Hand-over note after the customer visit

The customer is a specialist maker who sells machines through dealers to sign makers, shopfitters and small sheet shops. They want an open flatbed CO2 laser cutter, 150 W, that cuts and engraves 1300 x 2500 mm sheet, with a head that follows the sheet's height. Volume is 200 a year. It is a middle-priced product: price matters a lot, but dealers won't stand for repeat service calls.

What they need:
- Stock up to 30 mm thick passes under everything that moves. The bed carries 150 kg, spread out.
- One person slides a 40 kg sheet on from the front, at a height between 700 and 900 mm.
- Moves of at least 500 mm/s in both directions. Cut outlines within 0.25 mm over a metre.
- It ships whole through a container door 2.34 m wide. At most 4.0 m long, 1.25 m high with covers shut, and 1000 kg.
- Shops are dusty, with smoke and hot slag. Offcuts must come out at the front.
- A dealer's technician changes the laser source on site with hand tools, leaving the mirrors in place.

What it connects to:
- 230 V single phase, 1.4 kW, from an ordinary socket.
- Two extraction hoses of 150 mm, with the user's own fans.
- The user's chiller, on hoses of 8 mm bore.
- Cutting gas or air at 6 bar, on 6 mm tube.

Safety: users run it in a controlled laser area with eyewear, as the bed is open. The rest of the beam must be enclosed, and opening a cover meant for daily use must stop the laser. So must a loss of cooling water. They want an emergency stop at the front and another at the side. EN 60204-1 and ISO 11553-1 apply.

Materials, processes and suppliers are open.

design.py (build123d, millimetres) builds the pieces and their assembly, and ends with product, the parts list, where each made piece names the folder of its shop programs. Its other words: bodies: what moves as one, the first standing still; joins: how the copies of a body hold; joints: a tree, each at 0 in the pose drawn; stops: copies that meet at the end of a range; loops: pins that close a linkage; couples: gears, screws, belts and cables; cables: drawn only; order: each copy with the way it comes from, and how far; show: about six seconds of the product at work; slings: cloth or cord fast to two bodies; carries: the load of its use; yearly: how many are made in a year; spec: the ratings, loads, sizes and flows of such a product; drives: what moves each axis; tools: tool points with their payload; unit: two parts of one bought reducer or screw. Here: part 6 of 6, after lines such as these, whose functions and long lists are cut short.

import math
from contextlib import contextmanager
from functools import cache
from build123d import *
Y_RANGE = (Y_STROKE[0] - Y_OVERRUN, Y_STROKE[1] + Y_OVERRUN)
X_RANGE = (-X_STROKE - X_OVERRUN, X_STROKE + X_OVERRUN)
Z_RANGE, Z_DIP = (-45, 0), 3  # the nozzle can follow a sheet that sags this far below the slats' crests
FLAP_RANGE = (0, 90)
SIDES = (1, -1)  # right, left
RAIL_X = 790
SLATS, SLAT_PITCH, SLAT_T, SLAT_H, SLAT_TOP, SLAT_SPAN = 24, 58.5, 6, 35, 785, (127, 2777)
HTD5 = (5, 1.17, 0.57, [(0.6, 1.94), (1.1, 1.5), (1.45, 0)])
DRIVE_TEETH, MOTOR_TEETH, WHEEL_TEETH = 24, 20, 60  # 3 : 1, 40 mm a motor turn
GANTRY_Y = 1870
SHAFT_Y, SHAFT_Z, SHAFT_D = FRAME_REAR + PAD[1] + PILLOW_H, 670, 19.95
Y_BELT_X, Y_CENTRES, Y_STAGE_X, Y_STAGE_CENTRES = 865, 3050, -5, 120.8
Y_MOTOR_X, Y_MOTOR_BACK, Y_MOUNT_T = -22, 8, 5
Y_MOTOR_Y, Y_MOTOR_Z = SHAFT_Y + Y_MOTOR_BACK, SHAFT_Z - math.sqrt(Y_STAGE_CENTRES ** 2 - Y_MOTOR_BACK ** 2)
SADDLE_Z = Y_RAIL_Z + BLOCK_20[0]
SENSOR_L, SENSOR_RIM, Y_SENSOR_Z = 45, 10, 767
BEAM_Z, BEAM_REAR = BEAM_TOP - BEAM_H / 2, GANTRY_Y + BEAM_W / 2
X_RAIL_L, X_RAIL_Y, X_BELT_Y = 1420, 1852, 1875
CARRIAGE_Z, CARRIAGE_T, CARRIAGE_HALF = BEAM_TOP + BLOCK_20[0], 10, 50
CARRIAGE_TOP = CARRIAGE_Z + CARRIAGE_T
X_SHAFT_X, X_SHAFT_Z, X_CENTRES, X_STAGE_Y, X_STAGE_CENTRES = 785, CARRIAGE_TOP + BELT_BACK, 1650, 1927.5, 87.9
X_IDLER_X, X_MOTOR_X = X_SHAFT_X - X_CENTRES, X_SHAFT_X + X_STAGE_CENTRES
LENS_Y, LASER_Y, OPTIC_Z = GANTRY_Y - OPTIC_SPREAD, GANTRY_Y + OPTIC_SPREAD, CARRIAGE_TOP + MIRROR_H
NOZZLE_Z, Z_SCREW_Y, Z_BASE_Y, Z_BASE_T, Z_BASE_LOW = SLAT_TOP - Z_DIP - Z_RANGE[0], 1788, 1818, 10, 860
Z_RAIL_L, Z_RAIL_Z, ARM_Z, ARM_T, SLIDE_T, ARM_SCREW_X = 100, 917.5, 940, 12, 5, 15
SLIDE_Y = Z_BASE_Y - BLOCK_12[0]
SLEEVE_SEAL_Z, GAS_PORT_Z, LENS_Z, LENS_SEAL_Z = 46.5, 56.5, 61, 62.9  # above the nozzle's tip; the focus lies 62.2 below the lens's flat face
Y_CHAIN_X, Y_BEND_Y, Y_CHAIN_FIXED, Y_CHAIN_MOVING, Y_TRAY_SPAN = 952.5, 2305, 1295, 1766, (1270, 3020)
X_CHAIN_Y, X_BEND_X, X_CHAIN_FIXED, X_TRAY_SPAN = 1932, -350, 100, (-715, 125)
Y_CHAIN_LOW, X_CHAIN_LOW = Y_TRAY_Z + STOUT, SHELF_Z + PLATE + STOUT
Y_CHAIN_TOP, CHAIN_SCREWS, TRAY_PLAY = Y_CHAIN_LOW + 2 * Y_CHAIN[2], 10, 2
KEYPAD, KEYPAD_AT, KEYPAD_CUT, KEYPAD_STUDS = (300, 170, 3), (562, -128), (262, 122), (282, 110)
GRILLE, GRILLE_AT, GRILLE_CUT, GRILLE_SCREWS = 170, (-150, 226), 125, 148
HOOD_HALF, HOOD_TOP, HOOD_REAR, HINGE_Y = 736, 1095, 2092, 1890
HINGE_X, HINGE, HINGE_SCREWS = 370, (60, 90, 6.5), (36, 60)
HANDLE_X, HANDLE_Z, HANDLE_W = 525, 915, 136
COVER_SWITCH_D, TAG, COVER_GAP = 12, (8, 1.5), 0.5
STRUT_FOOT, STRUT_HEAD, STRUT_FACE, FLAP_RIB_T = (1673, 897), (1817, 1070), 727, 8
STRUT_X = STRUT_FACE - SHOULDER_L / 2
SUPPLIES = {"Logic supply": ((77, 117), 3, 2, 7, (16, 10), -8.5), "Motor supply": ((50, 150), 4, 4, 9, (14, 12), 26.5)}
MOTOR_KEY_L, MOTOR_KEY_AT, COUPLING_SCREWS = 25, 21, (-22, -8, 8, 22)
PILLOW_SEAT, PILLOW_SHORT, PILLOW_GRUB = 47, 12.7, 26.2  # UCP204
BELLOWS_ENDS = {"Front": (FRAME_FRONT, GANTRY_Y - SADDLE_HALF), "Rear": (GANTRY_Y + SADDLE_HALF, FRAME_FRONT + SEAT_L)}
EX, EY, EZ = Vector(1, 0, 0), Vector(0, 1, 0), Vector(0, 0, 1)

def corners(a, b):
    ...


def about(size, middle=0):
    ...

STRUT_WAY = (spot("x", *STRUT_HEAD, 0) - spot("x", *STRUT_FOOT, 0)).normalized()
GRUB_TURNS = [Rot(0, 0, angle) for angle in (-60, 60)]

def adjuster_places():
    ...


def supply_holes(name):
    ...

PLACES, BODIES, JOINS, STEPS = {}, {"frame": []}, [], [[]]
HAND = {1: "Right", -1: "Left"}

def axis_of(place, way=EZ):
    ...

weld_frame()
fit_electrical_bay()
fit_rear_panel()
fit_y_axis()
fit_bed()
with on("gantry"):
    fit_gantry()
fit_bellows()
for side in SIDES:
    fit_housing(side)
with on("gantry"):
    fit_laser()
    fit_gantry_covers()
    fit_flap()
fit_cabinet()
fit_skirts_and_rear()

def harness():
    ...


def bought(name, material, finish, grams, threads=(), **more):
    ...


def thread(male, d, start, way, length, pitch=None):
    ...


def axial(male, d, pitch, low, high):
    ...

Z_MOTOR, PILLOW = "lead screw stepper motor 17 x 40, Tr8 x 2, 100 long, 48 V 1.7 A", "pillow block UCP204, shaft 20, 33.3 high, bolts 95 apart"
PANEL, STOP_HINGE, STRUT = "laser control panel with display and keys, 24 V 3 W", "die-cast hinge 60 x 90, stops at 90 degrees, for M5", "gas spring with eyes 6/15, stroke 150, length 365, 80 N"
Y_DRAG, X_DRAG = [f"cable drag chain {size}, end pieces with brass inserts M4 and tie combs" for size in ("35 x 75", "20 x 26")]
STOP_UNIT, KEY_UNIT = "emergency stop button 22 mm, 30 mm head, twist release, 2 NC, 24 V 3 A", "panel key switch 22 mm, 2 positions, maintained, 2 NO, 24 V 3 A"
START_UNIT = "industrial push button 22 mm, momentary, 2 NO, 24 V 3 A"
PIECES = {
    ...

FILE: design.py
    "Y belt": bought("timing belt round-tooth 5 mm, 25 wide, steel cords, open, 6220 long", "rubber", "black rubber", 620, flexible=True),
    "X belt": bought("timing belt round-tooth 5 mm, 15 wide, steel cords, open, 3420 long", "rubber", "black rubber", 210, flexible=True),
    "Y motor belt": bought("timing belt round-tooth 5 mm, 15 wide, endless, 450 long, 90 teeth", "rubber", "black rubber", 26, flexible=True),
    "X motor belt": bought("timing belt round-tooth 3 mm, 9 wide, endless, 300 long, 100 teeth", "rubber", "black rubber", 7, flexible=True),
    "Pillow block": bought(PILLOW, "cast iron", "green paint", 500),
    "Pillow insert": bought(PILLOW, "bearing steel 100Cr6", "bright steel", 88),
    "Pillow ring": bought(PILLOW, "bearing steel 100Cr6", "bright steel", 72, [thread(False, 6, (turn * Pos(10, 0, PILLOW_GRUB)).position, axis_of(turn, EX), 4.1) for turn in GRUB_TURNS]),
    "Coupling": bought("rigid clamp coupling, bore 20, 44 x 60", "aluminium", "aluminium", 180, [thread(False, 5, (-1, 15, z), -EX, 13) for z in COUPLING_SCREWS]),
    "Buffer": bought("rubber buffer 15 x 20, stud M4", "rubber", "black rubber", 7, [axial(True, 4, 0.7, -8, 0)]),
    "Y buffer": bought("rubber stop buffer 30 x 30, stud M8, 100 N/mm", "rubber", "black rubber", 40, [axial(True, 8, 1.25, -20, 0)]),
    "Limit switch": bought("inductive proximity switch M8 x 1, 6 mm on all metals, 24 V", "brass", "nickel", 20, [axial(True, 8, 1, 0, SENSOR_L)]),
    "Cover switch": bought("transponder-coded safety switch M12 x 1, two channels, for wiring in series, 24 V", "brass", "nickel", 30, [axial(True, COVER_SWITCH_D, 1, 0, SENSOR_L)]),
    "Switch nut": bought("panel nut M12 x 1", "brass", "nickel", 4, [axial(False, COVER_SWITCH_D, 1, 0, 4)]),
    "Coded tag": bought("coded transponder disc 8, for mounting on metal", "PA6", "black plastic", 0.1),
    "Red pointer": bought("red laser pointer module M8 x 1, 24 V 0.2 W", "brass", "brass", 9, [axial(True, 8, 1, 0, 30)]),
    **{f"{stretch} bellows": bought(f"{stretch.lower()} way cover, folded coated fabric 167 x 43 with guide frames for rail 20, 130 to 2800 long", "fabric", "black fabric", 600, flexible=True) for stretch in BELLOWS_ENDS},
    "Y chain bend": bought(Y_DRAG, "PA6", "black plastic", 2300),
    "X chain bend": bought(X_DRAG, "PA6", "black plastic", 260),
    **{f"{axis} chain end": bought(name, "PA6", "black plastic", grams, [thread(False, 4, (s * CHAIN_SCREWS, 0, 0), EZ, 4) for s in SIDES]) for axis, name, grams in (("Y", Y_DRAG, 45), ("X", X_DRAG, 13))},
    "Ball transfer": bought("ball transfer unit 16, oval flange, 15 kg", "steel", "chrome", 45),
    "Laser tube": bought("sealed CO2 laser tube 150 W, 1650 x 80, water cooled", "glass", "clear", 4200),
    "Cradle liner": bought("self-adhesive EPDM sponge strip 20 x 3, firm, 80 kPa at 25 %", "foam", "black rubber", 4),
    "Laser supply": bought("CO2 laser power supply 230 V 900 W, 40 kV 38 mA, with ammeter", "aluminium", "aluminium", 3400),
    "Junction box": bought("sensor junction box, 24 V, 8 ways", "PA6", "grey plastic", 150),
    "Mirror": bought("molybdenum mirror 30 x 3", "molybdenum", "chrome", 22),
    "Lens": bought("zinc selenide lens 25, focal length 63.5", "glass", "#e8b820 plastic", 8),
    "Ceramic ring": bought("ceramic nozzle holder M20 x 1 to M14 x 1", "ceramic", "white plastic", 20, [axial(False, 14, 1, 14, 22), axial(True, 20, 1, 24, 31)]),
    "Gas fitting": bought("push-in fitting M5 with thread sealant, 6 mm tube, 10 bar", "brass", "nickel", 6, [axial(True, 5, 0.8, -4, 0)]),
    "Height sensor box": bought("capacitive height sensor amplifier 24 V 1 W", "aluminium", "aluminium", 50),
    "Controller": bought("DSP laser controller with height follower, 24 V 12 W", "steel", "light grey paint", 750),
    "Y driver": bought("stepper driver 48 V, 7.2 A", "aluminium", "black paint", 600),
    "X driver": bought("stepper driver 48 V, 5.6 A", "aluminium", "black paint", 280),
    "Z driver": bought("stepper driver 48 V, 2.2 A", "aluminium", "black paint", 250),
    **{name: bought(f"enclosed power supply {rating}", "aluminium", "aluminium", grams, [thread(False, SUPPLIES[name][1], p, EZ, SUPPLIES[name][2]) for p in supply_holes(name)])
       for name, rating, grams in (("Logic supply", "24 V 150 W, 6.5 A, 159 x 97 x 30", 480), ("Motor supply", "48 V 350 W, 7.3 A, 215 x 115 x 30", 760))},
    "Flow switch": bought("water flow switch 24 V, hose 8", "PA6", "black plastic", 90),
    "Gas valve": bought("solenoid valve 24 V 5 W, 6 mm tube, 10 bar", "brass", "brass", 220),
    "Breaker": bought("circuit breaker with residual-current trip 30 mA, 2 poles, 230 V 10 A", "PA6 V0", "white plastic", 220),
    "Contactor": bought("contactor 230 V 12 A, coil 24 V, with mirror contact", "PA6 V0", "grey plastic", 350),
    "Safety relay": bought("safety relay, two channels, monitored manual start, 3 NO + 1 NC, 24 V 3 W", "PA6 V0", "yellow plastic", 190),
    "Terminal row": bought("rail terminals, 8 poles, 2.5 mm2", "PA6 V0", "grey plastic", 80),
    "DIN rail": bought("mounting rail EN 60715 35 x 7.5", "steel", "zinc steel", 65),
    "Earth lug": bought("ring terminal M4", "copper", "tin", 0.55),
    "Wire duct": bought("slotted wiring duct 50 x 60, 800 long", "PVC", "#6f8fc0 plastic", 280),
    "Front duct": bought("slotted wiring duct 50 x 60, 1180 long", "PVC", "#6f8fc0 plastic", 410),
    "Mains inlet": bought("IEC appliance inlet C14, 10 A, with fuse, screwed, 6.3 mm tabs", "PA6 V0", "black plastic", 18),
    **{name: bought(what, "brass", "nickel", 40, [axial(True, 16, 1.5, -12, 0)])
       for name, what in (("Water union", "bulkhead hose union M16 x 1.5, hose 8"), ("Gas union", "bulkhead push-in union M16 x 1.5, 6 mm tube"), ("Network socket", "network bulkhead socket M12 D, thread M16 x 1.5"))},
    "Emergency stop": bought(STOP_UNIT, "PA6", "red plastic", 30, [axial(True, 22, 1.5, -14, 0)]),
    "Start button": bought(START_UNIT, "PA6", "green plastic", 20, [axial(True, 22, 1.5, -14, 0)]),
    "Key switch": bought(KEY_UNIT, "zinc", "chrome", 60, [axial(True, 22, 1.5, -14, 0)]),
    **{name: bought(unit, "PA6", "black plastic", 30, [axial(False, 22, 1.5, -14, 0)]) for name, unit in (("Emergency stop contacts", STOP_UNIT), ("Start button contacts", START_UNIT), ("Key switch contacts", KEY_UNIT))},
    "Keypad": bought(PANEL, "ABS", "black plastic", 650, [thread(True, 4, (*p, 0), -EZ, 10) for p in corners(*KEYPAD_STUDS)]),
    "Display": bought(PANEL, "glass", "#b8bcc0 plastic", 90),
    "Filter fan": bought("filter fan with louvre grille 170 x 170, 24 V 5 W", "ABS", "#b4b5b7 plastic", 480, [thread(False, 4, (*p, 0), EZ, 5.5) for p in corners(GRILLE_SCREWS, GRILLE_SCREWS)]),
    "Cam lock": bought("cam lock barrel 19 x 16, keyed alike", "zinc", "chrome", 35, [axial(True, 19, 1, -16, 0), axial(False, 5, 0.8, -18, -8)]),
    "Lock nut M19": bought("panel nut M19 x 1", "steel", "zinc steel", 4, [axial(False, 19, 1, 0, 3)]),
    "Lock cam": bought("cranked lock cam 35", "steel", "zinc steel", 12),
    "Hinge fixed leaf": bought(STOP_HINGE, "zinc", "black paint", 120),
    "Hinge moving leaf": bought(STOP_HINGE, "zinc", "black paint", 110),
    "Handle": bought("cranked bow handle 136, M5", "stainless steel", "chrome", 150, [thread(False, 5, (s * HANDLE_W / 2, 0, 0), EZ, 9) for s in SIDES]),
}
PLANNED_THREADS = {
    "Mirror plate": [axial(False, 32, 1, 4.5, 10), *[thread(False, 4, (place * Pos(0, 0, -2)).position, EZ, 12, 0.5) for place in adjuster_places()]],
    "Lock ring": [axial(True, 32, 1, 0, 7)],
    "Adjuster": [axial(True, 4, 0.5, 0, 18)],
    "Nozzle": [axial(True, 14, 1, 16, 21)],
    "Focus sleeve": [axial(False, 20, 1, 24, 34), axial(True, 32, 1, 24, 39)],
    "Focus nut": [axial(False, 32, 1, 27, 31)],
    "Lens holder": [axial(False, 32, 1, 31, 40), axial(False, 32, 1, 65.8, 83)],
    "Lens barrel": [axial(True, 32, 1, 75, 81), axial(True, 32, 1, 109, 119)],
    "Lens arm": [axial(False, 32, 1, *about(ARM_T))],
    "Beam tube": [axial(True, 20, 1, 2, 9)],
    "Carriage plate": [thread(False, 20, (0, LENS_Y, 0), EZ, CARRIAGE_T, 1)],
}
DEGREES_A_MM = 360 / (DRIVE_TEETH * HTD5[0])


def joint(name, kind, parent, child, point, axis, span=None, **more):
    return {"name": name, "type": kind, "on": parent, "moves": child, "at": list(point), "axis": list(axis), **({"range": list(span)} if span else {}), **more}


product = {
    "name": "Flatbed CO2 laser cutter 1300 x 2500",
    "yearly": 200,
    "pieces": {name: {**entry, **({"threads": PLANNED_THREADS[name]} if name in PLANNED_THREADS else {})} for name, entry in PIECES.items()},
    "bodies": BODIES,
    "joins": JOINS,
    "joints": [
        joint("Y", "slide", "frame", "gantry", (RAIL_X, GANTRY_Y, SADDLE_Z), EY, Y_RANGE),
        joint("X", "slide", "gantry", "carriage", (0, X_RAIL_Y, CARRIAGE_Z), EX, X_RANGE),
        joint("Z", "slide", "carriage", "lens slide", (0, SLIDE_Y, ARM_Z), EZ, Z_RANGE),
        # Its weight holds the flap shut; from 40 degrees the gas in two springs lifts it and holds it on its stop
        joint("flap", "hinge", "gantry", "flap", (0, HINGE_Y, HOOD_TOP + HINGE[2]), -EX, FLAP_RANGE, holds_by="load"),
        *[joint(f"{hand.lower()} strut", "hinge", "gantry", f"{hand.lower()} strut rod", (s * STRUT_X, *STRUT_FOOT), EX) for s, hand in HAND.items()],
        *[joint(f"{hand.lower()} strut stroke", "slide", f"{hand.lower()} strut rod", f"{hand.lower()} strut tube", (s * STRUT_X, *STRUT_HEAD), STRUT_WAY) for s, hand in HAND.items()],
        joint("Y shaft", "hinge", "frame", "Y shaft", (0, SHAFT_Y, SHAFT_Z), EX),
        joint("Y rotor", "hinge", "frame", "Y rotor", (Y_MOTOR_X, Y_MOTOR_Y, Y_MOTOR_Z), EX),
        *[joint(f"{hand.lower()} Y idler", "hinge", "frame", f"{hand.lower()} Y idler", (s * Y_BELT_X, SHAFT_Y - Y_CENTRES, SHAFT_Z), EX) for s, hand in HAND.items()],
        joint("X shaft", "hinge", "gantry", "X shaft", (X_SHAFT_X, BEAM_REAR, X_SHAFT_Z), EY),
        joint("X rotor", "hinge", "gantry", "X rotor", (X_MOTOR_X, BEAM_REAR, X_SHAFT_Z), EY),
        joint("X idler", "hinge", "gantry", "X idler", (X_IDLER_X, X_BELT_Y, X_SHAFT_Z), EY),
        joint("Z screw", "hinge", "carriage", "Z screw", (0, Z_SCREW_Y, CARRIAGE_TOP), EZ),
        joint("Y chain", "slide", "frame", "Y chain", (Y_CHAIN_X, Y_BEND_Y, Y_CHAIN_LOW), EY, [end / 2 for end in Y_RANGE], lifts_off=True),
        joint("X chain", "slide", "gantry", "X chain", (X_BEND_X, X_CHAIN_Y, X_CHAIN_LOW), EX, [end / 2 for end in X_RANGE], lifts_off=True),
    ],
    "loops": [{"between": [f"{hand.lower()} strut tube", "flap"], "at": [s * STRUT_X, *STRUT_HEAD], "axis": [1, 0, 0]} for s, hand in HAND.items()],
    "stops": [
        {"joint": "Y", "at": Y_RANGE[0], "between": ["Belt hanger-1", "Y buffer-1"]},
        {"joint": "Y", "at": Y_RANGE[1], "between": ["Belt hanger-1", "Y buffer-2"]},
        {"joint": "X", "at": X_RANGE[1], "between": ["Carriage plate-1", "Buffer-1"]},
        {"joint": "X", "at": X_RANGE[0], "between": ["Carriage plate-1", "Buffer-2"]},
        {"joint": "Z", "at": Z_RANGE[0], "between": ["Z block-1", "Cap screw M6x10-1"]},
        {"joint": "Z", "at": Z_RANGE[1], "between": ["Z block-1", "Cap screw M6x10-2"]},
        {"joint": "flap", "at": FLAP_RANGE[0], "between": ["Flap-1", "Flap rest-1"]},
        {"joint": "flap", "at": FLAP_RANGE[1], "between": ["Hinge moving leaf-1", "Hinge fixed leaf-1"]},
    ],
    "couples": [
        {"follows": "Y shaft", "drive": "Y", "ratio": -DEGREES_A_MM, "between": ["Y drive pulley-1", "Belt jaw-2"], "belt": "Y belt-1"},
        {"follows": "Y rotor", "drive": "Y shaft", "ratio": WHEEL_TEETH / MOTOR_TEETH, "between": ["Y pinion-1", "Y wheel-1"], "belt": "Y motor belt-1"},
        *[{"follows": f"{hand.lower()} Y idler", "drive": "Y shaft", "between": [f"Y idler-{k}", f"Y drive pulley-{k}"], "belt": f"Y belt-{k}"} for k, hand in enumerate(HAND.values(), 1)],
        {"follows": "X shaft", "drive": "X", "ratio": -DEGREES_A_MM, "between": ["X drive pulley-1", "Belt jaw-1"], "belt": "X belt-1"},
        {"follows": "X rotor", "drive": "X shaft", "ratio": WHEEL_TEETH / MOTOR_TEETH, "between": ["X pinion-1", "X wheel-1"], "belt": "X motor belt-1"},
        {"follows": "X idler", "drive": "X shaft", "between": ["X idler-1", "X drive pulley-1"], "belt": "X belt-1"},
        {"follows": "Z screw", "drive": "Z", "ratio": -180, "between": ["Z screw-1", "Z nut-1"], "unit": True},
        {"follows": "Y chain", "drive": "Y", "ratio": 0.5, "cable": True},
        {"follows": "X chain", "drive": "X", "ratio": 0.5, "cable": True},
    ],
    "slings": [[f"{stretch} bellows-{k}", "frame", "gantry"] for stretch in BELLOWS_ENDS for k in (1, 2)],  # pleated covers that never come taut
    # Rated, at cutting speeds: a third of the holding torque; peak: half of it. Y and X: through 3 : 1 onto a pitch radius of 19.1, at 90 %. Z: a lead of 2, at 30 %.
    "drives": [
        {"joint": "Y", "by": ["Y stator-1", "Y rotor-1"], "rated": 400, "peak": 600, "speed": 600},
        {"joint": "X", "by": ["X stator-1", "X rotor-1"], "rated": 90, "peak": 135, "speed": 700},
        {"joint": "Z", "by": ["Z stator-1", "Z screw-1"], "rated": 130, "peak": 200, "speed": 20},
    ],
    "tools": [{"on": "Nozzle-1", "at": [0, LENS_Y, NOZZLE_Z], "payload_kg": 0}],
    # 230 V 6 A: fused inlet, residual-current breaker, then the 24 V supply; through the main contactor, the 48 V supply; through that and the laser contactor, the laser supply (Y chain).
    # Earth: from the inlet to the bay plate, rear panel, right skirt, right housing and bed; in the laser supply's cable to the tube shelf, tube door, hood, flap and both end boxes.
    # 48 V 7.3 A, motor supply: Y driver to Y motor (5 A); X driver to X motor (2.8 A, Y chain); Z driver to Z motor (1.7 A, both chains); the drivers draw two thirds of these.
    # 24 V 6.5 A, logic supply: controller, keypad, interlock board, both fans, both safety relays.
    # Stop relay: two channels through the key switch and both emergency stops. It holds the main contactor and feeds the guard relay's contacts; when it drops, the controller abandons the job and must be homed again.
    # Guard relay: two channels, in a cable of their own, through the coded switches of flap and side panels, and in another through the scrap door's, all in series. It holds the laser contactor, and a second contact the interlock board's relay.
    # Both stay off after a stop, an opened cover or a power cut, until the start button is pressed and released; each first proves by a mirror contact that its contactor has opened.
    # Interlock board: the flow switch and the guard relay in series work a relay, whose contact enables the laser supply; the controller reads the coil's voltage, and pauses without it.
    # Controller inputs: two Y limit switches; by the junction box, two X limit switches; by the height sensor box, Z home and nozzle gap. A nozzle that touches halts all axes.
    # Controller outputs: step and direction to each driver, gas valve, red pointer, and fire and power to the laser supply.
    # 40 kV 38 mA, laser supply: red lead to the tube's anode, black return from its cathode. No brakes or encoders.
    "cables": harness(),
    "order": STEPS[0],  # set screws, jack screws and the gantry's screws into metal take medium threadlocker; adjusters have lock nuts
    "carries": [{"on": [f"Slat-{k + 1}" for k in range(SLATS)], "newtons": 1500}],
    "show": [
        {"move": {"Y": -1300, "X": -500}, "seconds": 2.2},
        {"move": {"Z": -40}, "seconds": 2},
        {"move": {"X": 500}, "seconds": 1.5},
        {"move": {"Y": -600}, "seconds": 1.2},
        {"move": {"X": -500}, "seconds": 1.5},
        {"move": {"Y": 400, "X": 0, "Z": 0}, "seconds": 1.8},
        {"move": {"flap": 90}, "seconds": 1},
    ],
    "spec": {
        "grams": 800000, "size": [2100, 3595, 1110], "volts": 230, "watts": 1400,
        # The water touches only bought unions, hoses, switch and tube.
        "flows": [{"of": "air", "bar": 6, "in": [36, LENS_Y, NOZZLE_Z + GAS_PORT_Z], "out": [0, LENS_Y, NOZZLE_Z + 1], "bore": 2}],
    },
}
